Subject: Remote control robotic spider for next year's range

Hello,

We sell science toys to families and have them made under contract. We want a remote control robotic spider with eight legs, for children from eight years. It should walk forward and back, turn on the spot, light up and make sounds. Children should be able to see how the walking works. We plan 200,000 sets a year.

In any position of its legs the spider must fit our tray of 190 x 160 x 120 mm (length, width, height). The remote must suit a small hand: at most 60 x 55 x 20 mm. Spider and remote together should weigh no more than 150 g with batteries.

It is used indoors on tables, laminate and thin rugs. It should cover a metre in 16 seconds or less, step over a 3 mm rug edge, and neither slip on nor scratch a polished floor. The remote has to work across a room, 8 m. Children will press on it, so it must take a firm finger, 20 N, on its back or against the side of its tail end, and 20 N on the remote's main control. Held legs must not burn out the drive.

We want 30 minutes of play from a charge and a full charge within two hours. It must charge from the micro-USB B lead that we already pack (socket mouth 6.9 x 1.85 mm). The remote's battery is replaced by the parents and must be out of a child's reach without a tool. EN 71-1, IEC 62115 and the rules for 2.4 GHz radio apply.

The set should leave the factory at 11 US dollars or less, boxed. We own no factory, so please use catalogue parts where you can, and an assembly that a contract maker can do with simple presses and screwdrivers.

Kind regards,
Product manager

## Design

## What the brief asks of the legs

Within the 150 g limit I plan about 110 g for the spider, or 1.1 N. Walking loads are small; the 20 N finger is the real load. A metre in 16 s means 63 mm/s. Turning on the spot means that left and right must run opposite ways.

In this text x runs to the side, y to the rear and z up. The crank axis lies at y = 0.

## Eight legs from two motors

| Choice | Alternative | Why it loses | Taken |
|---|---|---|---|
| Drive | Eight 9 g servos | 72 g, about half the mass limit, and the cost | One motor a side |
| Drive | One motor for all | Cannot reverse one side without a clutch | One motor a side |
| Legs | Each leg on its own crank throw | Four linkage layers a side. At 14 mm a layer the chassis grows from 70 to 126 mm, with 34 mm left for legs | Two rigid beams a side, two legs on each |
| Foot path | Beam carried on a plain crank circle | A 20 mm stride needs a 10 mm throw, and the body bobs 10 mm | Lambda linkage, 5.5 mm throw, about 4 mm of bob |
| Reduction | Two spur stages | 9.6:1 each needs a 77-tooth wheel, 31 mm across; the crank's housing is 23 mm across | Three stages |

The inner beam carries the first and fourth legs, the outer one the second and third. Their throws stand 180° apart, so one pair of feet on each side always carries. No balance control is needed.

## Making a crank draw a flat step

Each throw moves a rod. A rocker of 18.5 mm guides the rod's elbow, and the rod's upper end carries the beam's rear knee. In the half turn that carries the toy, the outer rear knee travels between y = 11 and 32, about 21 mm. I count 20 mm a stride and 40 mm a turn.

A 28 mm tie copies the rear rocker's swing to a front rocker, and a link carries the front knee. On the outer beam this makes a parallelogram, so the beam stays level. The inner beam tilts a little and lifts the front feet higher.

With the outer beams down, the feet span at least 16 mm ahead of the crank to 23 mm behind. About 19 g sits in the abdomen and its skid at y = 48, which puts the centre of mass near 19 x 48 / 110 = 8 mm behind. That lies inside the span.

## Torque and speed

The motor is an N20 can of 16,000 rpm. The stages are 8:36, 9:36 and 9:46, in all 92:1.

- Speed: 16,000 / 92 = 174 rpm free and about 122 rpm at rated load. 122 / 60 x 40 = 81 mm/s.
- Torque available: 0.22 mN m x 92 x 0.73 = 15 mN m at each crank.
- Torque needed: half the weight, 0.55 N, times a knee rise of at most 7 mm per radian = 4 mN m.
- Stall: 3.7 V / 9.1 ohm = 0.41 A. The bridges bear 0.6 A, and the controller reads a shunt. Its firmware must switch a stalled motor off after a second. This saves a clutch.

## A finger on the back

The push lands 48.6 mm behind the crank. At the forward end of their stride the hind feet stand almost under it and take nearly all, 10 N each. The hind foot is 42 mm behind the rear knee. The inner beam is 4.8 x 3.6 mm there, with a section modulus of 9.8 mm³: 10 x 42 / 9.8 = 43 MPa. With twist I estimate nearly 60 MPa, close to where polycarbonate yields. Rod and inner rocker come to 50 to 55 MPa. These are the parts to test first.

Those figures hold with both inner beams down. If the other side stands on its outer beam, the single hind foot, 26 mm from the middle, shares the push with a third foot 63 mm out and takes up to 20 x 63 / (26 + 63) = 14 N. The stresses then rise to 70 to 84 MPa, and the parts yield. Inner beams, rods and inner rockers need larger sections, to be worked out for 14 N, at a cost in grams and in room between the layers.

The model below doesn't have the larger sections yet, and no mould should be ordered until it has them.

With both outer beams down the last feet can stand 48.6 - 23 = 26 mm ahead of the push, which would tip the toy back. The belly therefore has a skid: two blades, one on each side of the abdomen's rear screw, reach down behind the tail to a bar at y = 77. As the body bobs, the bar hangs 5.5 to 10 mm above the floor. At least 3.5 mm remain after the legs' play, enough for the 3 mm edge.

With the last feet furthest back, at y = 44, the toy leans by at most 10 / (77 - 44) = 0.3. That carries the push 69 x 0.3 = 21 mm back to y = 70, still ahead of the bar. The bar then takes 20 x (70 - 44) / (77 - 44) = 16 N. With half as much again in drag, the blades bear (16 x 12 + 8 x 33) / 55 = 8 MPa at their root.

The legs stand well outside their joints, so play makes them droop. The knee bores are therefore 5.3 mm long, with 0.08 mm of play on 3 mm steel pins. A shoulder on each pin sets the end play, 0.1 mm for each eye, whatever the press does.

## Chassis and gears

A spine plate holds the motors, the three axles and the crank gears. A case closes each side and carries the rockers' posts. One case moulding serves both sides, turned half round, which saves a tool. For the same reason one compound gear fills four places, one tie four and one pin sixteen. The cost aim decides this.

## Materials and processes

At 200,000 sets a year moulds pay for themselves. Shell walls are mostly 1.2 mm, and most faces along the pull have 1° of draft, or a little less at fits.

| Pieces | Material | Process | What it asks of the shape |
|---|---|---|---|
| Cases, cranks, bars, beams, tray, remote shells, cell door | Clear PC | Injection moulding | Bars part along their ridges; low press fits, lest PC craze |
| Spine, belly, leg shells, foot cores | Smoke PC | Injection moulding | Leg shells are open channels |
| Abdomen wings | Red PC | Injection moulding | Polished, as lenses for the belly lamp |
| Thorax, abdomen shell, face plate, fangs and caps, knuckles, cradle, controls | ABS | Injection moulding | Pockets from behind, pegs for location |
| Feet | TPU | Moulded over PC cores | A tab for the tool to hold |
| Compound gears | Acetal | Injection moulding | Gates on the web, clear of the teeth |
| Motor pinions, crank gears | PA6 | Injection moulding | Gates on a face |
| Pivot pins | C10C steel, nickel plated | Cold heading | Head, journal and tail in one piece |
| Boards | FR4 | Etched and reflowed | Clamped on bosses |
| Cell pad | Foam | Die cutting | Flat, self-adhesive |

Clear PC lets children see the linkage. It also takes pressed pins and thread-forming screws, where acrylic would crack. TPU gives grip and spares the floor.

Bought parts are motors, 1.5 x 20 mm axles, cells, speaker, lamps, sockets, plugs, switches, stick, coin cell holder, washers and 1.7 mm screws.

## Power, leads and radio

A 250 mAh lithium cell lies in a walled cradle in the abdomen, with the main board below it. A foam pad above gives as the cell swells. The charging socket faces down. Motor, lamp, cell and speaker leads end in plugs on top of the board, and none crosses a moving joint. The antenna is a quarter wave of wire, 300 / 2.44 / 4 = 31 mm, led up into the thorax away from the cell.

The remote has one sprung stick for walking and turning, and two buttons for light and sound. Its CR2032 sits behind a hooked door with a captive screw.

## Building and opening it

1. Press axles and motors into the spine, add gears and cases, and press in the inner cranks.
2. Fit fangs, thorax and belly. Lay in the board, plug in the leads, then add cradle, cell and abdomen shell.
3. Pin the bars to the beams and cement on the legs.
4. Slide on the inner linkages, screw on the outer cranks, add the outer linkages, and close posts and tray.

Two screws open the abdomen, and the cell unplugs. The legs are cemented, so a broken one means a new beam set.

## Check against the brief

| Target | Verdict |
|---|---|
| 190 x 160 x 120 mm | Met: about 170 long from the front feet, at the forward end of their stride, to the skid, 145 wide with play, 103 high |
| Remote 60 x 55 x 20 mm | Met: 52.6 x 46.4 x 17.4 over buttons and pad |
| 150 g | To be reckoned again with the larger sections: 131 g by estimate without them |
| Forward, back, turn, light, sound | Met in the hardware: two reversible drives, lamps and speaker. The firmware that runs them is still to be written |
| Walking to be seen | Met: clear cases, cranks, bars and beams |
| A metre in 16 s | 12.3 s without slip; to be tested |
| 3 mm edge | To be tested: the lowest feet lift about 7 mm, and 5 to 6 remain after play; the skid keeps at least 3.5 |
| Grip, no scratches | To be tested |
| 20 N on back and side | Not met on the back: beams, rods and rockers yield when one hind foot carries the push, and need the larger sections. The skid stops the toy from tipping back. Side to be worked out with those sections, then tested: beams, rods and rockers have little margin there too |
| 20 N on the control | To be tested: it goes through the bought stick, whose maker must state the load it bears. If that is under 20 N, the thumb pad needs a stop on the shell |
| Held legs | To be tested: depends on the firmware |
| 30 minutes | To be tested: 250 mAh / (2 x 0.12 A + 0.1 A) = 44 min at rated torque, before the motors' idle current |
| Charge in two hours | To be tested: 250 mAh at 0.25 A is one hour plus the taper |
| 8 m, radio rules, EN 71-1, IEC 62115 | To be tested; the remote's door needs a screwdriver |
| Micro-USB B lead | Met: the socket's mouth is 6.9 x 1.85 mm |
| Simple assembly, catalogue parts | Partly met: catalogue parts, presses and screws, but legs and trim need cement. Question to the buyer: may the contract maker cement them? Snapped-on legs would add play and droop |
| 11 dollars | Not costed: moulds, parts and assembly must be quoted before release; two motors, plain bores and shared mouldings serve it |

design.py (build123d, millimetres) builds the pieces and their assembly, and ends with product, the parts list, where each made piece names the folder of its shop programs. Its other words: bodies: what moves as one, the first standing still; joins: how the copies of a body hold; joints: a tree, each at 0 in the pose drawn; loops: pins that close a linkage; couples: gears, screws, belts and cables; cables: drawn only; order: each copy with the way it comes from, and how far; show: about six seconds of the product at work; beside: lies by the product; yearly: how many are made in a year; spec: the ratings, loads, sizes and flows of such a product; drives: what moves each axis. Part 1 of 3:

FILE: design.py
"""Radio-controlled walking spider with its remote.

Each side has one motor and one crank with two throws. Each throw works a leg beam with two legs
through a lambda linkage (rod and rear rocker); a tie, the front rocker and a link carry the beam's
other end. x is the spider's left, y its rear, z up; the crank axis lies at y = 0.
"""
import cmath
import math
from functools import cache

from build123d import *


# ---------------------------------------------------------------- general sizes
WALL = 1.2
DRAFT = math.tan(math.radians(1))
SHUT_OFF = math.tan(math.radians(3))  # where the halves of a mould meet in a notch
FIT_DRAFT = math.tan(math.radians(0.55))  # on posts, studs and their bores
PLAY = 0.2  # between mouldings that slide or only pass each other
POST_PLAY, PIN_PLAY, END_PLAY = 0.12, 0.08, 0.1  # of the legs' greased pivots: on moulded posts and journals, on steel, and between their eyes
GRIP, CRANK_GRIP = 0.07, 0.02  # interference in crank gear and thumb pad, and between the screwed cranks, low lest the PC craze
SLIP = 0.12  # in seats that locate or are cemented
STEEL_GRIP = 0.015  # interference of steel pins, low lest the PC craze; a knurl's crests stand proud of it
PINION_GRIP = 0.05  # of the nylon pinion on the motor's shaft; its bore grows in damp air
AXLE_GRIP = 0.01  # it only keeps the axles in the spine until the cases hold both their ends
LEAD, PIN_LEAD = 0.3, 0.15  # lead-in of bores and shaft ends, and of the close pivots
SCREW_D, PILOT_D, CLEAR_D, HEAD_ROOM, BOSS_D = 1.7, 1.35, 1.9, 3.6, 3.9
PEG_D = 2.2

# ---------------------------------------------------------------- linkage; points are y + z j
CRANK_AT = 30j
THROW = 5.5
POST_Y, POST_Z = 14, 28
POSTS = {"front": complex(-POST_Y, POST_Z), "rear": complex(POST_Y, POST_Z)}
ROCKER = 18.5
TIE = 2 * POST_Y
TIE_HALF = [(10, -5), (TIE / 2, -1.9), (TIE / 2, 1.9), (9, -2)]
KNEE_ARM, JOG, JOG_R = {"inner": 20.5, "outer": 22}, (6, 12.5), 6
CRANK_ARM = {"inner": 14.5, "outer": 15.8}
ROD_BEND = {"inner": 23, "outer": 17}
LINK = {"inner": 25.5, "outer": KNEE_ARM["outer"]}  # the inner link meets its beam at 28 degrees or more
REAR_KNEE = {"inner": 23.3 - 3j, "outer": complex(TIE)}  # seen from the beam's front knee
CRANK_ANGLE = {"left": 166, "right": 78}  # of the outer throw, from +y
SIDES = {"left": 1, "right": -1}
BEAMS = ("inner", "outer")
# Eyes and hubs are measured over the collar on which their bar stands
EYE_D, BIG_END_D, HUB_D, COLLAR_H = 5.9, 6.8, {"inner": 7, "outer": 6.6}, 0.22
BARREL_D, TIE_EYE_D = 6.2, 5.6  # of cranks and post feet, and of ties
# Bars are (width, thickness). Arms and rockers carry the legs' outward lever, the beams' girders a push on the abdomen.
BAR, GIRDER, GIRDER_END_W, HIND_ARM = (3.4, 2.5), (4.4, 3.6), 5.2, (4.8, 3.4)
UPPER_ARM, LOWER_ARM, ROCKER_BAR, BAR_EDGE = (3.4, 2.6), (3.2, 2.2), (3.6, 2.3), 0.5
# The pivot pin's journal ends in a shoulder, which stops its knurled tail in the boss and sets the end play
PIN_D, PIN_JOURNAL, PIN_TAIL_D, PIN_TAIL, PIN_HEAD_D, PIN_HEAD_H, PIN_KNURL = 3, 5.4, 2.2, 3.3, 4.2, 0.6, 2.8
PIN_L = PIN_JOURNAL + PIN_TAIL
PIN_PROFILE = [(0, -PIN_HEAD_H), (PIN_HEAD_D / 2 - 0.2, -PIN_HEAD_H), (PIN_HEAD_D / 2, 0.2 - PIN_HEAD_H), (PIN_HEAD_D / 2, 0), (PIN_D / 2, 0),
               (PIN_D / 2, PIN_JOURNAL), (PIN_TAIL_D / 2, PIN_JOURNAL), (PIN_TAIL_D / 2, PIN_L - 0.2), (PIN_TAIL_D / 2 - 0.15, PIN_L), (0, PIN_L)]
PIN_BOSS = PIN_TAIL + 1
CRANK_PIN_D, JOURNAL_D, STUB_D, STUB_FLAT, STUB_LAND = 4.6, 5, 4, 1.65, 2.8

# Layers, from the middle plane outward
SPINE_HALF, CASE_FACE = 0.6, 11
LAYER = {"inner": 0, "outer": 14}
TIE_X, ROD_X = (11.7, 13.3), (13.9, 17.2)
PIN_SEAT = TIE_X[0] + PIN_HEAD_H
ROCKER_X = (PIN_SEAT + PIN_JOURNAL, PIN_SEAT + PIN_JOURNAL + PIN_BOSS)
ELBOW_X = (TIE_X[1] + END_PLAY, ROCKER_X[0] - END_PLAY)
ARM_X, SLEEVE_X, WEB_X = (11.3, 13.7), ROD_X[1] + PLAY, (22.7, 25)
HUB_X = {"inner": (14.4, 23.4), "outer": (23.5, 34.8)}
STUD_D = {"inner": 4.4, "outer": 3.8}
POST_END, POST_FOOT = HUB_X["outer"][1] + END_PLAY, 5.5
KNEE_X = {"inner": 15.9, "outer": 29}

# ---------------------------------------------------------------- gear train, 92 : 1
MODULE = 0.4
# Shift, addendum and dedendum in modules, and the share of the backlash in mm; the crank gear's long teeth keep in mesh over its bearings' play
PINION_TOOTH, WHEEL_TOOTH, CRANK_TOOTH = (0.4, 1.2, 1.1, 0.02), (-0.4, 0.7, 1.55, 0.09), (-0.4, 0.8, 1.6, 0.1)
MOTOR_TEETH, WHEEL_TEETH, PINION_TEETH, CRANK_TEETH = 8, 36, 9, 46
RATIO = WHEEL_TEETH / MOTOR_TEETH * WHEEL_TEETH / PINION_TEETH * CRANK_TEETH / PINION_TEETH
AXLE_D, AXLE_L = 1.5, 20
AXLE_BORE = AXLE_D + PIN_PLAY
TRUNNION_D, TRUNNION_END = 2.6, 3.4
CRANK_GEAR_X, CRANK_HUB_END = (0.9, 3.7), 7.6
PINION_W, WHEEL_W = 3.2, 1.5
SECOND_GEAR_X, MOTOR_PINION_X = 0.8, (7.1, 9.4)
FIRST_GEAR_X = SECOND_GEAR_X + PINION_W
MOTOR_D, MOTOR_FLATS, MOTOR_L, MOTOR_SHAFT_D, MOTOR_FACE = 12, 10, 15, 1, 6.4  # N20 can
MOTOR_TAG, MOTOR_SHAFT_FLAT = (2.6, 3), 0.35
MOTOR_AT = 7 + 53.3j
SLEEVE_HALF, MOTOR_GRIP, MOTOR_STOP = 3, 0.02, (4, 1.4)


def meet(p, a, q, b):
    """The point a from p and b from q, to the left of the way from p to q."""
    d = abs(q - p)
    along = (a * a - b * b + d * d) / (2 * d)
    return p + (q - p) / d * complex(along, math.sqrt(a * a - along * along))


def polar(r, degrees):
    return cmath.rect(r, math.radians(degrees))


def flipped(p):
    return -p.conjugate()


def heading(p):
    return math.degrees(cmath.phase(p))


GEAR_GATES, GATE_SUNK = [polar(5.1, angle) for angle in (0, 120, 240)], 0.4
SECOND_GEAR_AT = CRANK_AT + 0.5j * MODULE * (CRANK_TEETH + PINION_TEETH)
FIRST_GEAR_AT = meet(MOTOR_AT, MODULE * (MOTOR_TEETH + WHEEL_TEETH) / 2, SECOND_GEAR_AT, MODULE * (WHEEL_TEETH + PINION_TEETH) / 2)
AXLES = (SECOND_GEAR_AT, FIRST_GEAR_AT, flipped(FIRST_GEAR_AT))

# ---------------------------------------------------------------- chassis; half outlines are (y, z)
CASE_Y, CASE_BOTTOM, CASE_RIM_TOP, CRANK_HOUSE_R = 17.8, 24.6, 50.4, 11.3
CASE_HALF = [(CASE_Y, CASE_BOTTOM), (CASE_Y, 47.6), (14.8, 51.4), (9, 55.6)]
CASE_SCREW_AT, CASE_SCREW_SEAT = 14.2 + 35j, 2
# The face is sunk between spokes, a ring and cross bars; the spokes run inside too, and the end walls carry ribs
PANEL_DEPTH, CASE_RIB, CASE_RING_R, CASE_SPOKES = 0.4, 1, 7.2, (20, 160, 225, 270, 315)
CASE_BARS_Z, CASE_BARS_Y, END_RIBS_Z, END_RIB_H = (41, 46.8), (-12.6, 0, 12.6), (27, 30.6, 34.2, 37.8), 0.8
INSIDE_R = 0.6  # where a shell's walls meet its floor
TRAY_X, TRAY_RIM, KEEL_X, TRAY_LEAN = 26, 24.4, 13, 0.075
TRAY_HALF = [(17, TRAY_RIM), (7.5, 16.6)]
KEEL_HALF = [(19, TRAY_RIM), (12.5, 16.2), (5, 14.6)]
TRAY_SCREW_Y, TRAY_SEAT = 12.2, 18.6
DECK = 50.5  # the rims of thorax and abdomen
SHELF_ROOT, SHELF_END, SHELF_HALF, SHELF_BOTTOM = 10, 27, 2.2, 44
NECK_HALF = 3.7
SHELF_SCREWS_Y = (20.3, 24.6)
TOP_PEG = (60, 64)
FANG_PEGS_Z, FANG_PEG_L, FANG_BACK = (41.5, 46.5), 2.4, -19.2

# ---------------------------------------------------------------- shells; facet corners (x, y, z) of the left half
THORAX_RIM = [(6.3, -22.2), (11.2, -15.4), (12.4, -7), (12.2, 7), (10.4, 17), (7.6, 24.5)]
THORAX_BROW, THORAX_TEMPLE = (3.2, -20, 63), (10.6, -10.6, 59.5)
THORAX = [*((x, y, DECK) for x, y in THORAX_RIM), THORAX_BROW, THORAX_TEMPLE, (11, 10, 59.5), (6.8, -5, 63.8), (1.5, 5, 67.8), (5.6, 23, 64.6)]
THORAX_VALLEY = [(0, 8, 68), (0, 26, 59.5), (6.3, 26, 66), (6.3, 23, 72), (0.5, 8, 72), (6.3, 26, 72)]
THORAX_CREST = [(2.6, -19.7, 63.7), (1.2, 6, 68.8), (3.1, -19.8, 62.2), (1.8, 6.1, 66.8)]
# Two swept plates lie on each flank: the cheek flares from the face to a point, and the shoulder runs on from it to the rear
CHEEK = [*THORAX[:3], THORAX_BROW, THORAX_TEMPLE, (6.6, -3, 65), (11.7, -1, 60.7), (14.6, -3.2, 54.8), (12.3, 0, DECK), (5, -2.6, 63.5), (9.6, 0, 59.5), (10, 1, DECK)]
SHOULDER = [(1.7, 7, 68.9), (6.1, 23, 66.2), (8.2, 22.4, 60.5), (11.2, 10.4, 59.8), (11.7, 2.8, 59.9), (6.5, -1.6, 65), (12.2, 1.8, DECK), *THORAX[3:6],
            (1.4, 6.6, 66.5), (5.5, 23.1, 63), (5.6, -2.4, 63.5), (10, 1, 58.5), (10, 0, DECK)]
FACE_PLATE = [(0.9, 41.5), (2, 45.5), (4.4, 51), (1.7, 61.5)]  # (x, z)
FACE_FRAME, FRAME_H, FACE_BEVEL = [(2.1, 40), (3.5, 45.3), (6.1, 50.3), (3.1, 62.9)], 1.3, 0.22
FACE_SLOTS = [[(0.45, 56.1), (0.45, 59.7)], [(0.45, 43.9), (0.45, 46.7)],
              [(1, 54.2), (1, 51.9), (2.4, 51.9), (2.4, 52.8), (1.9, 52.8), (1.9, 55.1)],
              [(1.7, 47.9), (1.7, 49.7), (2.4, 49.7), (2.4, 50.6), (0.8, 50.6), (0.8, 48.8)]]
FACE_WINDOW = [(2.9, DECK - 1), (2.8, 54), (2.6, 56), (1.6, 58.2)]
LAMP_Z, LAMP_D, LAMP_SOCKET, LAMP_LEAD = 54.8, 3, 4.4, (1.27, -1.8)
ABDOMEN_RIM = [(7, 27.6), (15, 37), (15, 56), (9, 67)]
ABDOMEN_RIDGE, ABDOMEN_SLOPE = (8.4, 48.6, 68.3), math.tan(math.radians(27))  # the flat back falls from the ridge to the front
ABDOMEN = [*((x, y, DECK) for x, y in ABDOMEN_RIM), ABDOMEN_RIDGE, (5, 29.8, ABDOMEN_RIDGE[2] - ABDOMEN_SLOPE * (ABDOMEN_RIDGE[1] - 29.8)),
           (11.6, 33.8, 59.3), (11.9, 60.8, 59.4), (5.4, 61.6, 66.2)]
BELLY_BOTTOM = SHELF_BOTTOM - 1.4
BELLY = [*((x, y, DECK) for x, y in ABDOMEN_RIM), *((x, y, BELLY_BOTTOM) for x, y in [(6, 29), (12, 39), (12, 54), (7, 64)])]
# The skid keeps a push on the back from tipping the toy: a blade (y, z, half width) on each side of the rear screw, and the bar (y, z) that joins their ends
SKID_X, SKID_BLADE = 5.2, [(60, BELLY_BOTTOM + WALL / 2, 0.85), (75.4, 10, 0.85), (77.8, 10, 1.2), (ABDOMEN_RIM[-1][1] + 0.3, DECK, 1.2), (64, DECK, 0.85)]
SKID_BAR = [(74.5, 10.5), (75.5, 9), (77.5, 9), (78.5, 10.5), (77.5, 12), (75.5, 12)]
NECK = [(NECK_HALF - DRAFT * (DECK - z), y, z) for y, z in
        ((CASE_Y + 3 * PLAY, BELLY_BOTTOM), (29.5, BELLY_BOTTOM), (CASE_Y + PLAY, DECK - 1.5), (SHELF_END, DECK), (28.6, DECK))]
# The wings are lenses for the belly's lamp: (along, up, out) from the rim of the belly's flank; a tab sits in a notch of it
WING, WING_Y = [(7, 0, 0), (6.4, -5.6, 0), (5.8, -0.3, 1.7), (5.8, -2.7, 2.6)], 45.5
WING_TAB, WING_TAB_AT = (9, 2.8), -1.9
VENTS = [(0, 41.8, 3.6), (0, 44, 4.6), (0, 46.2, 1.8), (3.2, 52.6, 2.2), (-3.2, 52.6, 2.2)]  # (x, y, length)
SLANTED_VENT = [(5.9, 41.9), (5.9, 43.6), (1.6, 48.2), (1.6, 46.9)]
ABDOMEN_SCREWS_Y = (32.2, 62.6)
BOARD_T, BOARD_Z, BOARD_HOLE = 1, 48, 2
BOARD_TOP = BOARD_Z + BOARD_T
ABDOMEN_SCREW_SEAT, ABDOMEN_PILOT = BOARD_Z - 2.5, 5  # the pilots end a wall's thickness under the sloping back
WELL_RELIEF, WELL_RELIEF_AT = (6, 2), 2.2  # a step in the front well's top, from its axis, for the parts under the board
BOARD_HALF = [(3, 29.8), (3, 34), (9.3, 34), (12.4, 38), (12.4, 55.2), (10.4, 59), (3, 59), (3, 64.6)]
CELL_SIZE, CELL_Y, CELL_Z = (20, 25, 6), 47.4, 53.1
CRADLE_T, CRADLE_CORNER, CRADLE_TOP, KERB_H, CRADLE_FOOT, EAR_D = 1.1, 2.7, 56, 1.6, 4, 4.4
CRADLE_FOOT_SHIFT = 2.3  # the feet stand clear of the board's parts, one behind the middle and one before it, so the cradle fits either way round
PAD_SIZE, PAD_CORNER = (16, 20, 1.5), 2  # it gives as the cell swells
SPEAKER_D, SPEAKER_H, SPEAKER_Y = 15, 3, 50
SPEAKER_Z = CELL_Z + CELL_SIZE[2] + PAD_SIZE[2]
USB_AT, USB_SIZE = (-5.5, 47.1), (2.5, 7.5, 5)  # micro-USB B, upright
SWITCH_AT, SWITCH_SIZE, SWITCH_KNOB, SWITCH_TRAVEL = (5.5, 47.1), (3.6, 9, 3.5), (1.5, 1.5, 3), 2
SOCKET_DEPTH, SOCKET_H, PLUG_OUT = 4.25, 2.9, 2  # JST SH, side entry, on top of the board
ANTENNA_AT = (-8.2, 35.5)
SOCKETS = {"Motor": (4, (5.6, 39.8), -1), "Lamp": (2, (-5.6, 39.8), -1), "Cell": (3, (5.6, 55), 1), "Speaker": (2, (-5.6, 55), 1)}  # poles, place, way of the mouth along y
FANG_WIDEST = -22.2
# Fang rows: y, and (x, z) from the top round the bulging outside to the inward tip, then the inner knee; the ties swing past outside
FANG_ROWS = [(-20.4, [(6.1, 48.2), (7.7, 47), (9, 43.4), (9.6, 38.5), (8.9, 34.6), (6.9, 32.3), (3.9, 32.8), (4.3, 44)]),
             (FANG_WIDEST, [(6.2, 49.7), (8.6, 48.2), (10.5, 44), (11.2, 38.5), (10.3, 33.6), (7.4, 30.6), (2.9, 31.6), (3.7, 44.8)]),
             (-26, [(6.3, 48.2), (8.4, 46.8), (10.1, 43), (10.9, 38.4), (10, 34), (7.3, 31.1), (3.3, 31.9), (4, 44)]),
             (-28.8, [(6.4, 45), (7.9, 44.1), (9.3, 41.6), (10, 38), (9.2, 34.6), (7, 32.1), (4.1, 32.5), (4.4, 42.4)]),
             (-30.2, [(6.4, 42.4), (7.3, 41.8), (8.2, 40), (8.7, 37.6), (8, 35.2), (6.7, 33.5), (5, 33.5), (5, 40.8)])]
FANG_ROOT = [*((x, FANG_BACK, z) for x, z in ((2.4, 48.8), (6.4, 48.6), (8, 44), (6.6, 41), (2.4, 41))),
             *((x, FANG_WIDEST, z) for x, z in ((2.2, 49.3), (6.6, 49.2), (9.6, 44), (8.6, 40.4), (2.2, 40.4)))]
FANG_POCKETS = [[(4.9, 33.6), (7.2, 33.4), (8.7, 37.6), (8.2, 39.6), (4.9, 39.6)], [(4.9, 42), (6.4, 42), (7.2, 44), (6.2, 46.4), (4.9, 44.4)]]
# The cap is a wedge with a keel along its inner side: its foot (x, z) on the fang's seat, and its crown
FANG_SEAT, FANG_PEG_AT = -26.4, (6, 41.5)
FANG_CAP_FOOT = [(4.4, 35.6), (8.3, 38.8), (8.8, 44.8), (6.7, 48.6), (3.8, 45.8), (2.9, 41)]
FANG_CAP_CROWN = [(4.5, -30.6, 36), (4.5, -31, 43.6), (8.1, -30.2, 44.4), (8.1, -30.3, 38.9), (6.5, -28.8, 47.8)]

# ---------------------------------------------------------------- legs: u outward and z up, from the knee jewel
FLARE, SHELL_WALL, CROWN_WALL = 0.12, 1.2, 1.5
# Channel rows: (place along it, crown, half width of the crown, depth of its bevel)
TIBIA_ROWS = {"front": [(-15, 1, 1.9, 2), (0, 0.3, 1.9, 2), (5, -1.3, 1.8, 1.9), (41, -33, 1.5, 1.2)],
              "side": [(-15, -0.8, 1.6, 1.7), (0, 0.2, 1.8, 1.8), (4.5, -0.8, 1.7, 1.7), (33, -18.4, 1.5, 1.2)]}
# Side outlines, from the top of the crown down the open side to the point beside the foot
TIBIA_EDGE = {"front": [(-33, 39.3), (-35.6, 34), (-32.6, 31), (-30.8, 30.6), (-16.9, 15), (-16.6, 9.3), (-9.5, 1.7), (-10.2, 1), (-10.1, -2.6), (-6.1, -7.4), (-2.4, -12.6)],
              "side": [(-18.9, 31.5), (-21.3, 27.2), (-20.2, 23.7), (-18.8, 23.3), (-13.3, 15.5), (-13.6, 9.8), (-10.2, 3.8), (-10.6, 0.4), (-4, -12.2)]}
CROWN_END, THROAT = -8.8, 2.6
SEAM_Z, SEAM_W, SEAM_DEPTH = 1.3, 0.4, 0.15
JEWEL = [(1.7, 0), (2.2, 2.6), (0.7, 5)]
WEB_Z, WEB_T, WEB_DEPTH = -4, 1.4, 4.5  # the tibia's cross web, which carries the foot
# A beam's tenon seats between two cross ribs of the femur, or, in the third leg, on one rib of the tibia
TENON = {"front": (-7.5, -13), "side": (-10.5, -16), "rear": (-13.5, -20.5)}
TENON_Z, RIB_T = 19.5, 1.3
# Foot rows: (z, front, back, half width)
FOOT_ROWS = {"front": [(-39.7, -3.7, -4.9, 1), (-39.2, -3.1, -5.4, 1.6), (-33, -0.8, -6.4, 3), (-24, 1.1, -8.2, 4.6), (-22.3, 1.1, -6.8, 4.5), (-16.5, 1.1, -6.9, 4.2), (-15, 1, -5.8, 4), (-8, 0.6, -7.2, 4.2), (0, 0, -8.2, 4.4), (2, -0.5, -8.6, 4.4), (7, -3.3, -6.8, 3.4)],
             "side": [(-37.5, 1.7, 0.4, 0.9), (-37, 2.1, -0.3, 1.4), (-30, 0.4, -4.6, 2.5), (-23, -0.8, -8.3, 3.7), (-15, -1.2, -7.4, 3.4), (-8, -0.8, -7.6, 3.7), (0, 0, -8.3, 4), (3, -0.5, -8.3, 4), (7.5, -2.8, -6.5, 3)]}
CORE_T = 2.8
CORE_EDGE = {"front": [(-0.3, -16.5), (1.9, -17), (2.6, -18.3), (2.6, -22), (1.2, -24.5), (-0.5, -25), (-4, -33), (-5.2, -22), (-4.8, -14), (-6.2, -6), (-6.2, -0.8)],
             "side": [(-2.4, -16), (-0.6, -16.5), (0.7, -19.5), (-0.4, -22.8), (-1.9, -23.2), (-0.9, -30), (-1.7, -30), (-5.8, -21), (-6.2, -13), (-6.5, -6), (-6.5, -0.8)]}
# Femurs: s outward and z up from the top corner at the knuckle
FEMUR_ROWS = {"front": [(-1, 0.3, 1.6, 1.4), (6, -2.4, 1.6, 1.4), (23, -13, 1.6, 1.2)],
              "side": [(-1, 0.1, 1.6, 1.4), (8, -1.3, 1.6, 1.4), (24, -8.2, 1.5, 1.2)],
              "rear": [(-1, -0.3, 1.6, 1.4), (3, 1.4, 1.6, 1.4), (10, 0.2, 1.6, 1.4), (26, -9, 1.5, 1.2)]}
FEMUR_EDGE = {"front": [(0, -7.4), (-5, -9.6), (-7.8, -9), (-10.2, -10.4), (-15.2, -14.2), (-17.6, -14.2), (-20.8, -12.6)],
              "side": [(0, -8.5), (-5.5, -9.5), (-11, -8.8), (-16.8, -10.8), (-21, -9)],
              "rear": [(0, -8.6), (-6, -8.2), (-11, -11), (-17, -12.2), (-24.5, -9.8)]}
FIN = {"front": ([(-0.6, -0.6), (-6, -2.9), (-13, -7.2)], [(-0.6, 2.4), (-3.8, 5.3), (-12.4, -4.2)]),
       "side": ([(-0.8, -0.7), (-8, -1.8), (-14.5, -4.6)], [(-1.1, 2.3), (-4.7, 5.8), (-12.8, -0.2)])}
FIN_ROOT, FIN_CREST = 1.4, 0.55
CHEEK_END, CHEEK_H = [(-4.6, 2), (-8.4, -11)], 0.5  # the raised plates on a femur's flanks, beside the knuckle
FEMUR_AT = {"front": (-37.4, 0.9, 40.7), "side": (-21.6, 0, 33.2)}
FEMUR_YAW = {"front": -14, "side": 0}
KNUCKLE = {"front": [(-25, 33.2), (-31.5, 38.6), (-34, 39.9), (-38, 39.7), (-44, 38), (-43, 34.4), (-37, 36.2), (-34.6, 35.7), (-28.3, 29.8)],
           "side": [(-13.6, 24.6), (-17.9, 30.2), (-19.5, 31.6), (-22, 32), (-28, 31.6), (-27.5, 27.6), (-21.6, 28.4), (-20.4, 27.4), (-17.3, 22.6)]}
# The cap between them, as a side outline; its second corner is the rounded crown
KNUCKLE_CAP = {"front": [(-30.2, 37.6), (-33.5, 41.7), (-39.6, 40.6), (-39.6, 35.2), (-33, 35.2)],
               "side": [(-16, 28.8), (-18.6, 33.5), (-23.4, 33), (-23.4, 26.6), (-18.4, 26.6)]}
KNUCKLE_HALF, TONGUE_HALF, KNUCKLE_CROWN_R, KNUCKLE_EDGE_R = 3, 2.8, 3.4, 2
TONGUE_SEAT_L, TONGUE_SEAT_SLOT = 6.6, 3.1  # in the hind femur
# Number: beam, pattern, jewel (y and z from the front knee, x from the middle plane), way it points from outward to the rear, outward tilt, femur
LEGS = {1: ("inner", "front", (-65.8, -11.4, 41.3), -62, 0, "front"),
        2: ("outer", "side", (-20.5, -18.9, 67.1), -27, 0, "side"),
        3: ("outer", "side", (40, -19.2, 57.6), 27, 7, None),
        4: ("inner", "side", (65.2, -20.5, 25.8), 80, -3, "rear")}

# ---------------------------------------------------------------- remote: X right, Y up, Z to the user
REMOTE_AT, REMOTE_YAW = (31.8, -171.4, 0), 57
REMOTE_RIM = [(6.8, 2.1), (10.3, 0), (23, 3.2), (26.3, 22.4), (22.6, 41.8), (10, 45), (6.3, 42.5)]
REMOTE_FACE = {"front": [(8.6, 10), (11.3, 2.4), (21, 4.9), (23.8, 22.4), (20.7, 39.9), (11, 42.4), (8.4, 34.5)],
               "back": [(7.5, 4.3), (10.7, 2.4), (21, 4.9), (23.8, 22.4), (20.7, 39.9), (10.4, 42.5), (7, 40.4)]}
REMOTE_SIDE, REMOTE_HALF = 5, 7.8
REMOTE_SCREWS = [(-18.3, 7.6), (18.3, 7.6), (-8.6, 35.4), (8.6, 35.4)]
REMOTE_BOARD_HALF = [(21.4, 4.9), (24, 22.4), (21.4, 36.4), (20.4, 37.5), (10.8, 39.95), (7, 39.95)]
REMOTE_BOARD_Z = -1
BOSS_RIB, EDGE_RIB_X = 4.8, 12.3
CREASES = [(8.4 + 34.5j, 12.4 + 27.5j), (8.6 + 10j, 13.4 + 16j)]  # where the grips run out into the face
BEAD_W, BEAD_H = 0.6, 0.4
STICK_AT, STICK_SIZE, STICK_TRAVEL, STICK_POST = (-12.5, 22.4), (14, 14, 3), 1.2, 2
THUMB_D, THUMB_TOP, SKIRT_D, SKIRT_Z = 10.2, 9.6, 14, (6.5, 7.3, 8.3)  # the skirt's foot, rim and top
RING_D = SKIRT_D + 2 * STICK_TRAVEL + PLAY
BUTTON_L, BUTTON_HALF, BUTTON_TRAVEL, BUTTON_HOOK, BUTTON_LEG = 10.1, 4, 0.3, 0.65, 2.9
WINDOW_H = BUTTON_HALF + PLAY
WINDOW_L = BUTTON_L + 2 * (PLAY + SHUT_OFF * WINDOW_H)
BUTTON_FLOAT = 0.2  # under its hooks, so that no tolerance holds the switch down
TACT_SIZE, TACT_DROP, TACT_NOSE, PLUNGER_W = (4.7, 3.5, 1.65), 6.6, 1, 2.6  # Panasonic EVQPUJ
COIN_AT, COIN_D, COIN_H, HOLDER_D, HOLDER_FLOOR = (0, 17.5), 20, 3.2, 22, 1  # CR2032
CONTACT_W, CONTACT_T, CONTACT_LIP = 3, 0.2, 0.7
CONTACT_RISE = 0.7  # of the free minus strip over the holder's floor; it presses the thinnest cell, 2.9, against plus hook and door
DOOR_D, DOOR_LAP, DOOR_T, DOOR_EDGE, DOOR_HOOK = 23, 1, 1.3, 6.8, (10, 1.5, 1.15)  # the hook's width, reach and thickness
SCOOP, SPIGOT_D, SPIGOT_H = (30, 8), 17, 1  # room for a nail on both sides of the cell
DOOR_SCREW_AT, DOOR_CUP_D, DOOR_SEAT = (0, 37), 5.6, 1.3
# The door's screw is captive: its thread is driven through the narrow hole once, and its neck then turns free in it
DOOR_SCREW_L, NECK_D, NECK_L, CAPTIVE_D = 5, 1.15, 1.8, 1.4


# ================================================================ features
def xy(p):
    return (p.real, p.imag) if isinstance(p, complex) else tuple(p)


def both_sides(half):
    """An outline from its right half."""
    return [*half, *((-p[0], *p[1:]) for p in reversed(half) if p[0])]


def inset(points, d):
    """An anticlockwise outline, moved in by d."""
    p = [complex(*q) for q in points]
    out = []
    for a, b, c in zip(p[-1:] + p[:-1], p, p[1:] + p[:1]):
        u, v = (b - a) / abs(b - a), (c - b) / abs(c - b)
        out.append(xy(b + 1j * d * (u + v) / (1 + (u / v).real)))
    return out


def sketch(points, on=Plane.XY):
    with BuildSketch(on) as outline:
        Polygon(*points, align=None)
    return outline.sketch


def rectangle(at, w, h):
    return [(at[0] + i * w / 2, at[1] + k * h / 2) for i, k in ((-1, -1), (1, -1), (1, 1), (-1, 1))]


def slab(points, z0, z1, on=Plane.XY, mode=Mode.ADD):
    extrude(sketch(points, on.offset(z0)), z1 - z0, dir=on.z_dir, mode=mode)


def tapered(points, z0, z1, on=Plane.XY, mode=Mode.ADD, draft=DRAFT):
    """An outline at z0 that narrows by the draft toward z1."""
    loft([sketch(points, on.offset(z0)), sketch(inset(points, draft * abs(z1 - z0)), on.offset(z1))], ruled=True, mode=mode)


def turned(profile, at=(0, 0), on=Plane.XY, mode=Mode.ADD):
    """A profile of (radius, height), revolved about the plane's normal."""
    origin = on.from_local_coords((*xy(at), 0))
    section = Plane(origin, x_dir=on.x_dir, z_dir=-on.y_dir)
    revolve(sketch(profile, section), Axis(origin, on.z_dir), mode=mode)


def boss(at, d, root, tip, edge=LEAD, draft=DRAFT, on=Plane.XY, mode=Mode.ADD):
    """A round boss that narrows from its root to its chamfered tip."""
    way, r = math.copysign(1, tip - root), d / 2 - draft * abs(tip - root)
    end = [(r, tip - way * edge), (r - edge, tip)] if edge else [(r, tip)]
    turned([(0, root), (d / 2, root), *end, (0, tip)], at, on, mode)


def barrel(at, d, z0, z1, widest, draft=DRAFT, edge=LEAD):
    """A round that is drafted both ways from the parting, with both ends chamfered."""
    low, high = d / 2 - draft * (widest - z0), d / 2 - draft * (z1 - widest)
    turned([(0, z0), (low - edge, z0), (low, z0 + edge), (d / 2, widest), (high, z1 - edge), (high - edge, z1), (0, z1)], at)


def collared(at, d, span, level, section, draft=DRAFT):
    """A link's eye: a barrel with a raised collar, a little wider than its bar is thick."""
    reach = section[1] / 2 + PLAY
    barrel(at, d - 2 * COLLAR_H, *span, level, draft, PLAY)
    barrel(at, d, level - reach, level + reach, level, draft, 0.12)


def bore(at, d, mouth, end, lead=LEAD, draft=0, on=Plane.XY):
    """A hole with a lead-in at its mouth, narrowing by the draft toward its end."""
    way = math.copysign(1, end - mouth)
    start = [(d / 2 + lead, mouth), (d / 2, mouth + way * lead)] if lead else [(d / 2, mouth)]
    turned([(0, mouth), *start, (d / 2 - draft * abs(end - mouth), end), (0, end)], at, on, Mode.SUBTRACT)


def bar(path, width=BAR[0], thickness=BAR[1]):
    """A six-sided bar along rows of (X, Y, Z) or (X, Y, Z, width), with its ridges on the parting; gives the corners of its end."""
    spots = [complex(*row[:2]) for row in path]
    ways = [(b - a) / abs(b - a) for a, b in zip(spots, spots[1:])]
    climbs = [abs(b[2] - a[2]) / abs(q - p) for a, b, p, q in zip(path, path[1:], spots, spots[1:])]
    sections = []
    for k, (row, spot) in enumerate(zip(path, spots)):
        before, after = max(k - 1, 0), min(k, len(ways) - 1)
        mitre = 1j * (ways[before] + ways[after]) / (1 + (ways[before] / ways[after]).real)
        ridge = (row[3] if len(row) > 3 else width) / 2
        half = thickness / 2 * (1 + 0.15 * min(climbs[before], climbs[after]))
        corners = [(ridge, 0), (ridge - 0.55, half), (0.55 - ridge, half), (-ridge, 0), (0.55 - ridge, -half), (ridge - 0.55, -half)]
        sections.append([(*xy(spot + mitre * across), row[2] + up) for across, up in corners])
    loft([Face(Wire.make_polygon(section)) for section in sections], ruled=True)
    return sections[-1]


def arm(line, section):
    """A flat bar with chamfered edges along a level or jogged line; its flanks are drafted from that line."""
    w, h = section[0] / 2, section[1] / 2
    flank = [(w - BAR_EDGE, -h), (w - 3 * DRAFT * h, BAR_EDGE - h), (w, 0), (w - 3 * DRAFT * h, h - BAR_EDGE), (w - BAR_EDGE, h)]
    way = line % 0
    sweep(sketch(both_sides(flank), Plane(line @ 0, x_dir=Vector(0, 0, 1).cross(way), z_dir=way)), line)


def d_shape(at, d, flat, z):
    """A round with one flat, which faces -X."""
    with BuildSketch(Plane.XY.offset(z)) as outline:
        with Locations(xy(at)):
            Circle(d / 2)
        with Locations((xy(at)[0] - flat - d / 2, xy(at)[1])):
            Rectangle(d, d, mode=Mode.SUBTRACT)
    return outline.sketch


def d_stub(at, root, tip, grip):
    """It grips on the land at its root."""
    way = math.copysign(1, tip - root)
    d, flat = STUB_D + grip, STUB_FLAT + grip / 2
    ease = DRAFT * (abs(tip - root) - STUB_LAND)
    extrude(d_shape(at, d, flat, root), STUB_LAND, dir=(0, 0, way))
    loft([d_shape(at, d - 2 * less, flat - less, z) for less, z in ((0, root + way * STUB_LAND), (ease, tip - way * LEAD), (LEAD, tip))], ruled=True)


def d_socket(at, mouth, end):
    way = math.copysign(1, end - mouth)
    extrude(d_shape(at, STUB_D, STUB_FLAT, mouth), abs(end - mouth), dir=(0, 0, way), mode=Mode.SUBTRACT)
    loft([d_shape(at, STUB_D + 0.4, STUB_FLAT + 0.2, mouth), d_shape(at, STUB_D, STUB_FLAT, mouth + way * 0.2)], ruled=True, mode=Mode.SUBTRACT)


def teeth(count, tooth, z):
    """A 20 degree involute gear with a tooth on +X; below the base circle the flanks are radial."""
    shift, addendum, dedendum, backlash = tooth
    pitch, angle = MODULE * count / 2, math.radians(20)
    base, root, tip = pitch * math.cos(angle), pitch - MODULE * dedendum, pitch + MODULE * addendum
    involute = lambda a: math.tan(a) - a
    thick = MODULE * (math.pi / 2 + 2 * shift * math.tan(angle)) - backlash
    half = lambda r: thick / (2 * pitch) + involute(angle) - involute(math.acos(min(base / r, 1)))
    radii = (root, base, (base + tip) / 2, tip)
    edges = []
    for k in range(count):
        middle, step = 2 * math.pi * k / count, 2 * math.pi / count
        rising, falling = ([(*xy(cmath.rect(r, middle + way * half(r))), z) for r in radii] for way in (-1, 1))
        following = (*xy(cmath.rect(root, middle + step - half(root))), z)
        edges += [Edge.make_line(*rising[:2]), Edge.make_three_point_arc(*rising[1:]), Edge.make_line(rising[3], falling[3]),
                  Edge.make_three_point_arc(*falling[:0:-1]), Edge.make_line(falling[1], falling[0]), Edge.make_line(falling[0], following)]
    return Face(Wire(edges))


def gem(corners):
    """A faceted body through the corners of its left half."""
    with BuildPart() as body:
        ConvexPolyhedron(both_sides(corners))
    return body.part


def room_in(body, way, wall=WALL):
    """What is hollowed out of a faceted body, which is open toward way."""
    room = Solid.make_box(400, 400, 400, Plane((-200, -200, -200)))
    for face in body.faces():
        normal = face.normal_at()
        depth = -1 if normal.dot(Vector(way)) > 0.999 else wall
        room = room.split(Plane(face.center() - normal * depth, z_dir=normal), Keep.BOTTOM)
    return room


def handed(part, side):
    return part if side == "left" else mirror(part, Plane.XZ)


def middle(span):
    return (span[0] + span[1]) / 2


def layer(span, beam):
    return span[0] + LAYER[beam], span[1] + LAYER[beam]


# ================================================================ linkage: X along the link, Z outward
def knee_eye(beam):
    return KNEE_X[beam], KNEE_X[beam] + PIN_JOURNAL - END_PLAY


def knee_boss(beam):
    start = KNEE_X[beam] + PIN_JOURNAL
    return start, start + PIN_BOSS


def jog(beam, start, end):
    """An upper arm's middle line, which swings from the elbow's layer out to the knee's."""
    low, high = middle(layer(ROD_X, beam)), knee_eye(beam)[1] - UPPER_ARM[1] / 2 - 0.7
    with BuildLine(Plane.XZ) as line:
        FilletPolyline((start, low), (JOG[0], low), (JOG[1], high), (end, high), radius=JOG_R)
    return line.wire()


def pin_socket(at, face):
    """A blind bore for a pivot pin's tail; the pin's shoulder stops on the face."""
    bore(at, PIN_TAIL_D - STEEL_GRIP, face, face + PIN_TAIL + PLAY, lead=PIN_LEAD)


def upper_arm(beam, length):
    """From the elbow's eye, with a jog outward, to the knee's eye."""
    eye, knee = layer(ELBOW_X, beam), knee_eye(beam)
    line = jog(beam, 0, length)
    arm(line, UPPER_ARM)
    collared((0, 0), EYE_D, eye, (line @ 0).Z, UPPER_ARM)
    collared((length, 0), EYE_D, knee, (line @ 1).Z, UPPER_ARM)
    # Long, close bores, since play here lets the feet droop
    bore((0, 0), PIN_D + PIN_PLAY, *eye, lead=PIN_LEAD)
    bore((length, 0), PIN_D + PIN_PLAY, *knee, lead=PIN_LEAD)


@cache
def make_link(beam):
    with BuildPart() as link:
        upper_arm(beam, LINK[beam])
    return link.part


@cache
def make_rod(beam, side):
    eye, big_end = layer(ROD_X, beam), -polar(CRANK_ARM[beam], ROD_BEND[beam])
    capped = beam == "outer"
    with BuildPart() as rod:
        arm(Edge.make_line((*xy(big_end), middle(eye)), (0, 0, middle(eye))), LOWER_ARM)
        upper_arm(beam, KNEE_ARM[beam])
        collared(big_end, BIG_END_D, (eye[0], eye[1] + 0.8 * capped), middle(eye), LOWER_ARM)
        bore(big_end, CRANK_PIN_D + POST_PLAY, eye[0], eye[1] - 0.3 * capped, lead=0.2)
    return handed(rod.part, side)


@cache
def make_rocker(beam):
    hub, eye = HUB_X[beam], layer(ROCKER_X, beam)
    level = middle((eye[0], min(eye[1], hub[1])))
    with BuildPart() as rocker:
        collared((0, 0), HUB_D[beam], hub, level, ROCKER_BAR, FIT_DRAFT)
        collared((ROCKER, 0), EYE_D, eye, level, ROCKER_BAR)
        arm(Edge.make_line((0, 0, level), (ROCKER, 0, level)), ROCKER_BAR)
        bore((0, 0), STUD_D[beam] + POST_PLAY, *hub, lead=PIN_LEAD, draft=FIT_DRAFT)
        pin_socket((ROCKER, 0), eye[0])
    return rocker.part


@cache
def make_tie():
    level, end = middle(TIE_X), TIE / 2
    with BuildPart() as tie:
        slab(both_sides(TIE_HALF), TIE_X[0] + 0.1, TIE_X[1] - 0.1)
        for at in ((-end, 0), (end, 0)):
            barrel(at, TIE_EYE_D, *TIE_X, level)
            bore(at, PIN_D + PIN_PLAY, *TIE_X[::-1], lead=0)
            bore(at, PIN_HEAD_D + PLAY, TIE_X[0], PIN_SEAT, lead=0)
    return tie.part


@cache
def make_pivot_pin():
    """Its knurled tail is pressed into a blind boss, up to the shoulder."""
    with BuildPart() as pin:
        turned(PIN_PROFILE)
    return pin.part


def crank_web(a, b, d, span):
    with BuildSketch(Plane.XY.offset(span[0])) as outline:
        SlotCenterPoint(((a + b) / 2, 0), (b, 0), d)
    extrude(outline.sketch, span[1] - span[0], dir=(0, 0, 1))


@cache
def make_inner_crank():
    """Its stub keys the crank gear, and its pin's end the outer crank."""
    pin, stub_end, gear_end = (THROW, 0), WEB_X[0] - 0.3, TRUNNION_END + 2 * PLAY
    with BuildPart() as crank:
        crank_web(0, THROW, BARREL_D, ARM_X)
        boss((0, 0), JOURNAL_D, ARM_X[0], CRANK_HUB_END, edge=0.1, draft=FIT_DRAFT)
        d_stub((0, 0), CRANK_HUB_END, gear_end, GRIP)
        boss(pin, CRANK_PIN_D, ARM_X[1], SLEEVE_X, edge=0.15, draft=FIT_DRAFT)
        d_stub(pin, SLEEVE_X, stub_end, CRANK_GRIP)
        bore((0, 0), 1.8, ARM_X[1], gear_end + WALL, lead=0, draft=DRAFT)
        bore(pin, PILOT_D, stub_end, SLEEVE_X - 0.8, lead=0.15)
        bore(pin, 2.2, ARM_X[0], SLEEVE_X - 0.8, lead=0, draft=DRAFT)
    return crank.part


@cache
def make_outer_crank():
    sleeve, pin = (THROW, 0), (-THROW, 0)
    eye, floor = layer(ROD_X, "outer"), WEB_X[0] - 0.3
    with BuildPart() as crank:
        crank_web(-THROW, THROW, BARREL_D + PLAY, WEB_X)
        boss(sleeve, BARREL_D, WEB_X[0], SLEEVE_X, edge=0.2)
        boss(pin, BARREL_D, WEB_X[1], eye[0] - PLAY)
        boss(pin, CRANK_PIN_D, eye[0] - PLAY, eye[1] - 0.5, draft=FIT_DRAFT)
        d_socket(sleeve, SLEEVE_X, floor)
        bore(sleeve, CLEAR_D, floor, WEB_X[1], lead=0)
        bore(sleeve, HEAD_ROOM, WEB_X[1], floor + WALL, lead=0)
        bore(pin, 2.3, WEB_X[0], eye[1] - 1.7, draft=DRAFT)
    return crank.part


# ================================================================ gears
@cache
def make_crank_gear():
    """It runs on the spine's trunnion, which centres it while the case is closed and the crank pressed in."""
    back, face = CRANK_GEAR_X
    with BuildPart() as gear:
        extrude(teeth(CRANK_TEETH, CRANK_TOOTH, back), face - back, dir=(0, 0, 1))
        turned([(3.3, face), (3.6, face - 1.2), (6.7, face - 1.2), (7, face)], mode=Mode.SUBTRACT)
        boss((0, 0), BARREL_D, face, CRANK_HUB_END, edge=0.2)
        # Dimples keep the gate marks off the spine
        for at in GEAR_GATES:
            boss(at, 2.4, back, back + GATE_SUNK, edge=0.15, mode=Mode.SUBTRACT)
        d_socket((0, 0), CRANK_HUB_END, TRUNNION_END + PLAY)
        bore((0, 0), TRUNNION_D + PIN_PLAY, back, TRUNNION_END + PLAY, lead=PIN_LEAD)
    return gear.part


@cache
def make_compound_gear():
    with BuildPart() as gear:
        extrude(teeth(PINION_TEETH, PINION_TOOTH, 0), PINION_W, dir=(0, 0, 1))
        extrude(teeth(WHEEL_TEETH, WHEEL_TOOTH, PINION_W), WHEEL_W, dir=(0, 0, 1))
        bore((0, 0), AXLE_BORE, 0, PINION_W + WHEEL_W, lead=0.1)
    return gear.part

@cache
def make_motor_pinion():
    start, end = MOTOR_PINION_X
    hole = lambda grow, z: d_shape((0, 0), MOTOR_SHAFT_D - PINION_GRIP + 2 * grow, MOTOR_SHAFT_FLAT + grow, z)
    with BuildPart() as gear:
        extrude(teeth(MOTOR_TEETH, PINION_TOOTH, start), end - start, dir=(0, 0, 1))
        extrude(hole(0, start), end - start, dir=(0, 0, 1), mode=Mode.SUBTRACT)
        loft([hole(PIN_LEAD, start), hole(0, start + LEAD)], ruled=True, mode=Mode.SUBTRACT)
    return gear.part


# ================================================================ chassis: X to the rear, Y up, Z outward
def case_outline(z, inward):
    with BuildSketch(Plane.XY.offset(z)) as outline:
        Polygon(*inset(both_sides(CASE_HALF), inward), align=None)
        with Locations(xy(CRANK_AT)):
            Circle(CRANK_HOUSE_R - inward)
    return outline.sketch


def motor_outline(at, grow, z):
    with BuildSketch(Plane.XY.offset(z)) as outline:
        with Locations(xy(at)):
            Circle(MOTOR_D / 2 + grow)
            Rectangle(2 * MOTOR_D, MOTOR_FLATS + 2 * grow, mode=Mode.INTERSECT)
    return outline.sketch


def axle_slot(grow, z):
    with BuildSketch(Plane.XY.offset(z)) as outline:
        with Locations(xy(FIRST_GEAR_AT)):
            SlotCenterToCenter(2 * PLAY, AXLE_D + PIN_PLAY / 2 + 2 * grow, heading(FIRST_GEAR_AT - SECOND_GEAR_AT))
    return outline.sketch


def spoke(angle, start, end):
    return [xy(CRANK_AT + polar(1, angle) * complex(*p)) for p in rectangle(((start + end) / 2, 0), end - start, CASE_RIB)]


def case_panels():
    """The sunken fields of the case's face."""
    with BuildSketch() as fields:
        add(case_outline(0, WALL + PLAY))
        Polygon(*rectangle((0, CASE_RIM_TOP + 10 - 1.7), 60, 20), align=None, mode=Mode.SUBTRACT)
        add(Pos(*xy(CRANK_AT)) * (Circle(CASE_RING_R + CASE_RIB, mode=Mode.PRIVATE) - Circle(CASE_RING_R, mode=Mode.PRIVATE)), mode=Mode.SUBTRACT)
        ribs = [*(spoke(angle, 0, 15) for angle in CASE_SPOKES), *(rectangle((0, z), 40, CASE_RIB) for z in CASE_BARS_Z),
                *(rectangle((y, CASE_RIM_TOP - 6.5), CASE_RIB, 13 if y == 0 else 16) for y in CASE_BARS_Y)]
        for rib in ribs:
            Polygon(*rib, align=None, mode=Mode.SUBTRACT)
        for d, spots in ((JOURNAL_D + 2.6, [CRANK_AT]), (BARREL_D + 1.4, [*POSTS.values(), CASE_SCREW_AT, flipped(CASE_SCREW_AT)]), (3.6, AXLES)):
            with Locations(*map(xy, spots)):
                Circle(d / 2, mode=Mode.SUBTRACT)
    return [Pos(0, 0, CASE_FACE) * field for field in fields.faces() if field.area > 4]


@cache
def make_gear_case():
    """One moulding serves both sides: turned about z, its screw well meets the other's boss."""
    inside, depth = CASE_FACE - PANEL_DEPTH - WALL, CASE_FACE - SPINE_HALF
    gear_end = PINION_W + WHEEL_W + PLAY
    with BuildPart() as room:
        loft([case_outline(SPINE_HALF, WALL), case_outline(inside, WALL + DRAFT * depth)], ruled=True)
        fillet(room.edges().group_by(Axis.Z)[-1], INSIDE_R)
    with BuildPart() as case:
        loft([case_outline(SPINE_HALF, 0), case_outline(CASE_FACE, DRAFT * depth)], ruled=True)
        add(room.part, mode=Mode.SUBTRACT)
        tapered(rectangle((0, CASE_RIM_TOP + 10), 60, 20), 0, CASE_FACE, mode=Mode.SUBTRACT, draft=-SHUT_OFF)
        extrude(case_panels(), PANEL_DEPTH, dir=(0, 0, -1), mode=Mode.SUBTRACT)
        for angle in CASE_SPOKES:
            tapered(spoke(angle, 3, CRANK_HOUSE_R - 0.6 if angle > 180 else 12.6), inside, CRANK_HUB_END + 2 * PLAY)
        for z in END_RIBS_Z:
            for way in (1, -1):
                tapered(rectangle((way * CASE_Y, z), 2 * END_RIB_H, CASE_RIB + PLAY), SPINE_HALF, CASE_FACE - 0.6)
        # Notches for the spine's rib
        tapered(rectangle((0, SHELF_BOTTOM - PLAY + 10), 60, 20), 0, SHELF_HALF + SLIP, mode=Mode.SUBTRACT)
        # Posts for the rockers, rooted in the rim and cored from inside
        for post in POSTS.values():
            shoulder, step = HUB_X["inner"][0] - END_PLAY, HUB_X["outer"][0] - END_PLAY
            boss(post, BARREL_D, inside, POST_FOOT, edge=0)
            boss(post, BARREL_D, CASE_FACE, shoulder, edge=0.1)
            boss(post, STUD_D["inner"], shoulder, step, edge=PIN_LEAD, draft=FIT_DRAFT)
            boss(post, STUD_D["outer"], step, POST_END, edge=0.2, draft=FIT_DRAFT)
            bore(post, PILOT_D + 0.05, POST_END, POST_END - 6, lead=0.2, draft=FIT_DRAFT)
            bore(post, 3.4, POST_FOOT, shoulder - 2, lead=0, draft=DRAFT)
            bore(post, 1.8, shoulder - 2, step - 2, lead=0, draft=DRAFT)
        # Crank bearing, blind axle seats, and stops for the second gear and the other side's motor
        boss(CRANK_AT, JOURNAL_D + 2.6, inside, CRANK_HUB_END + PLAY)
        bore(CRANK_AT, JOURNAL_D + POST_PLAY, CASE_FACE, CRANK_HUB_END, draft=FIT_DRAFT)
        boss(SECOND_GEAR_AT - 2, 2.2, inside, SECOND_GEAR_X + gear_end, edge=0)
        for at in AXLES:
            boss(at, 3.6, inside, FIRST_GEAR_X + gear_end, edge=0)
        # The middle seat locates the case, the first gear's is a slot toward it, and the third only stops the other side's axle
        seat = (FIRST_GEAR_X + gear_end, AXLE_L / 2 + SLIP)
        bore(SECOND_GEAR_AT, AXLE_D + PIN_PLAY / 2, *seat, lead=PIN_LEAD)
        bore(flipped(FIRST_GEAR_AT), AXLE_D + 2 * PLAY, *seat, lead=0)
        loft([axle_slot(PIN_LEAD, seat[0]), axle_slot(0, seat[0] + PIN_LEAD), axle_slot(0, seat[1])], ruled=True, mode=Mode.SUBTRACT)
        boss(complex(-MOTOR_AT.real, CASE_RIM_TOP - 1.7), 2, inside, MOTOR_L - MOTOR_FACE + PLAY, edge=0.15)
        # Screw well and screw boss
        for at in (CASE_SCREW_AT, flipped(CASE_SCREW_AT)):
            boss(at, 6, inside, SPINE_HALF, edge=0)
        bore(flipped(CASE_SCREW_AT), HEAD_ROOM + 0.2, CASE_FACE, CASE_SCREW_SEAT, lead=0, draft=FIT_DRAFT)
        bore(flipped(CASE_SCREW_AT), CLEAR_D, CASE_SCREW_SEAT, SPINE_HALF, lead=0)
        bore(CASE_SCREW_AT, PILOT_D + 0.05, SPINE_HALF, 6.8, lead=0.2, draft=FIT_DRAFT)
        bore(CASE_SCREW_AT, HEAD_ROOM, CASE_FACE, 8, lead=0, draft=DRAFT)
    return case.part


UPRIGHT = Plane((0, 0, 0), x_dir=(0, 0, 1), z_dir=(0, 1, 0))  # the floor plan within a chassis piece
FORWARD = Plane((0, 0, 0), x_dir=(0, 1, 0), z_dir=(1, 0, 0))  # the front view within a chassis piece
SPINE_HOLES = [*((y, PILOT_D, TRAY_SEAT + WALL, CASE_BOTTOM - 0.4) for y in (-TRAY_SCREW_Y, TRAY_SCREW_Y)),
               (SHELF_SCREWS_Y[0], CLEAR_D, SHELF_BOTTOM, DECK), (SHELF_SCREWS_Y[1], PILOT_D, SHELF_BOTTOM, SHELF_BOTTOM + 5)]


@cache
def make_spine():
    """The plate between the cases: it holds motors, axles and crank gears, and carries tray, fangs, thorax and abdomen."""
    motors = ((MOTOR_AT, 1), (flipped(MOTOR_AT), -1))
    wide, lip = MOTOR_STOP
    with BuildPart() as spine:
        extrude(case_outline(0, 0), SPINE_HALF, both=True)
        # Each side: motor sleeve with a hooked finger that stops the motor's face, first gear's boss, crank gear's trunnion
        for at, way in motors:
            first, roof = complex(way * FIRST_GEAR_AT.real, FIRST_GEAR_AT.imag), at.imag + MOTOR_FLATS / 2 + WALL
            extrude(motor_outline(at, WALL, 0), SLEEVE_HALF, both=True)
            tapered(rectangle((at.real, roof - (WALL + lip) / 2), wide, WALL + lip), way * SLEEVE_HALF, way * (MOTOR_FACE + 1))
            boss(first, 3.6, way * SPINE_HALF, way * (FIRST_GEAR_X - PLAY), edge=0.45)
            boss(CRANK_AT, TRUNNION_D + 1.6, way * SPINE_HALF, way * (CRANK_GEAR_X[0] - END_PLAY), edge=0)
            boss(CRANK_AT, TRUNNION_D, way * SPINE_HALF, way * TRUNNION_END, draft=0)
        # Ribs from the motor sleeves to the abdomen's shelf and the fangs' lug, peg for the thorax, bosses for the tray
        for root, end in ((SHELF_ROOT, SHELF_END), (-SHELF_ROOT, -CASE_Y)):
            slab([(root, SHELF_BOTTOM), (end, SHELF_BOTTOM), (end, DECK), (root, DECK)], -SHELF_HALF, SHELF_HALF)
        slab([(FANG_BACK, FANG_PEGS_Z[0] - 2), (-CASE_Y, FANG_PEGS_Z[0] - 2), (-CASE_Y, FANG_PEGS_Z[1] + 2), (FANG_BACK, FANG_PEGS_Z[1] + 2)], -SHELF_HALF, SHELF_HALF)
        for z in FANG_PEGS_Z:
            boss((z, 0), PEG_D - SLIP, FANG_BACK, FANG_BACK - FANG_PEG_L, draft=0, on=FORWARD)
        slab(rectangle((0, TOP_PEG[0] - 2), 8, 4), -SHELF_HALF, SHELF_HALF)
        boss((0, 0), PEG_D - SLIP, *TOP_PEG, draft=0, on=UPRIGHT)
        seat = TRAY_SEAT + WALL
        for way in (1, -1):
            corners = [(-2, seat), (1.4, seat), (2, seat + 0.9), (2, CASE_BOTTOM), (-2, CASE_BOTTOM)]
            slab([(way * (TRAY_SCREW_Y + y), z) for y, z in corners], -BOSS_D / 2, BOSS_D / 2)
        for at, way in motors:
            mouth = -way * SLEEVE_HALF
            extrude(motor_outline(at, -MOTOR_GRIP, mouth), 2 * SLEEVE_HALF, dir=(0, 0, way), mode=Mode.SUBTRACT)
            tapered(rectangle((at.real, at.imag + MOTOR_FLATS / 2 - lip), wide + 2 * PLAY, 2 * (lip + SLIP)), mouth, way * MOTOR_FACE, mode=Mode.SUBTRACT, draft=FIT_DRAFT)
            loft([motor_outline(at, LEAD, mouth), motor_outline(at, -MOTOR_GRIP, mouth + 2 * way * LEAD)], ruled=True, mode=Mode.SUBTRACT)
        # The axles are pressed in from the left, and the cases' blind seats set their depth
        for at, mouth in zip(AXLES, (SPINE_HALF, FIRST_GEAR_X - PLAY, SPINE_HALF)):
            bore(at, AXLE_D - AXLE_GRIP, mouth, -FIRST_GEAR_X, lead=PIN_LEAD)
        for at in (CASE_SCREW_AT, flipped(CASE_SCREW_AT)):
            bore(at, CLEAR_D, SPINE_HALF, -SPINE_HALF, lead=0)
        for y, d, mouth, end in SPINE_HOLES:
            bore((0, y), d, mouth, end, lead=0, on=UPRIGHT)
    return spine.part


# ================================================================ shells: built where they sit
def trough(half, x):
    return gem([(x - TRAY_LEAN * (TRAY_RIM - z), way * y, z) for y, z in half for way in (1, -1)])


def tray_scoop(way):
    """It clears an end wall for the crank pin."""
    with BuildPart() as scoop:
        slab([(-9.5, TRAY_RIM + 1), (-4.5, 19.9), (4.5, 19.9), (9.5, TRAY_RIM + 1)], way * (TRAY_X - 3), way * (TRAY_X + 1), Plane.YZ)
    return scoop.part


@cache
def make_belly_tray():
    wings, keel = trough(TRAY_HALF, TRAY_X), trough(KEEL_HALF, KEEL_X)
    with BuildPart() as tray:
        add([wings, keel])
        add(room_in(wings, (0, 0, 1)), mode=Mode.SUBTRACT)
        add(room_in(keel, (0, 0, 1)), mode=Mode.SUBTRACT)
        # Screw wells
        for way in (1, -1):
            y = way * TRAY_SCREW_Y
            well = Pos(0, y, 14) * Solid.make_cone(3.2, 3, TRAY_SEAT + WALL - 14)
            add(well & keel)
            bore((0, y), HEAD_ROOM + 0.2, 14, TRAY_SEAT, lead=0, draft=DRAFT)
            bore((0, y), CLEAR_D, TRAY_SEAT, TRAY_SEAT + WALL, lead=0)
        add([tray_scoop(1), tray_scoop(-1)], mode=Mode.SUBTRACT)
    return tray.part


def face_plane():
    """The thorax's front facet: X to the left, Y up it, Z forward; its origin is on the rim."""
    low, high = Vector(0, THORAX_RIM[0][1], DECK), Vector(0, *THORAX_BROW[1:])
    return Plane(low, x_dir=(1, 0, 0), z_dir=Vector(1, 0, 0).cross(high - low))


def on_face(half):
    return both_sides([(x, z - DECK) for x, z in half])


@cache
def face_recess():
    seat = inset(on_face(FACE_PLATE), -SLIP)
    with BuildPart() as recess:
        tapered(seat, 0, FRAME_H, face_plane(), draft=-FACE_BEVEL)
    return recess.part


@cache
def make_thorax_shell():
    body, valley = gem(THORAX), gem(THORAX_VALLEY)
    room = offset(room_in(body, (0, 0, -1), WALL + INSIDE_R), INSIDE_R) - Pos(0, 0, -1.8) * valley
    with BuildPart() as shell:
        add([body - valley, gem(THORAX_CREST)])
        for way in (1, -1):
            for plate in (CHEEK, SHOULDER):
                ConvexPolyhedron([(way * x, y, z) for x, y, z in plate])
        # Frame and chin round the face plate
        slab(on_face(FACE_FRAME), 0, FRAME_H, face_plane())
        add([room, face_recess()], mode=Mode.SUBTRACT)
        # Socket for the spine's peg and boss for the screw
        for y, bottom, d, depth in ((0, TOP_PEG[0], PEG_D, 4.6), (SHELF_SCREWS_Y[0], DECK, PILOT_D, 6)):
            add(Pos(0, y, bottom) * Solid.make_cone(d / 2 + 1.15, d / 2 + 1.5, 20) & room)
            bore((0, y), d, bottom, bottom + depth, lead=0.2)
        # Notch for the lamp behind the face plate
        slab(both_sides(FACE_WINDOW), 17.5, 22.6, Plane.XZ, Mode.SUBTRACT)
    return shell.part
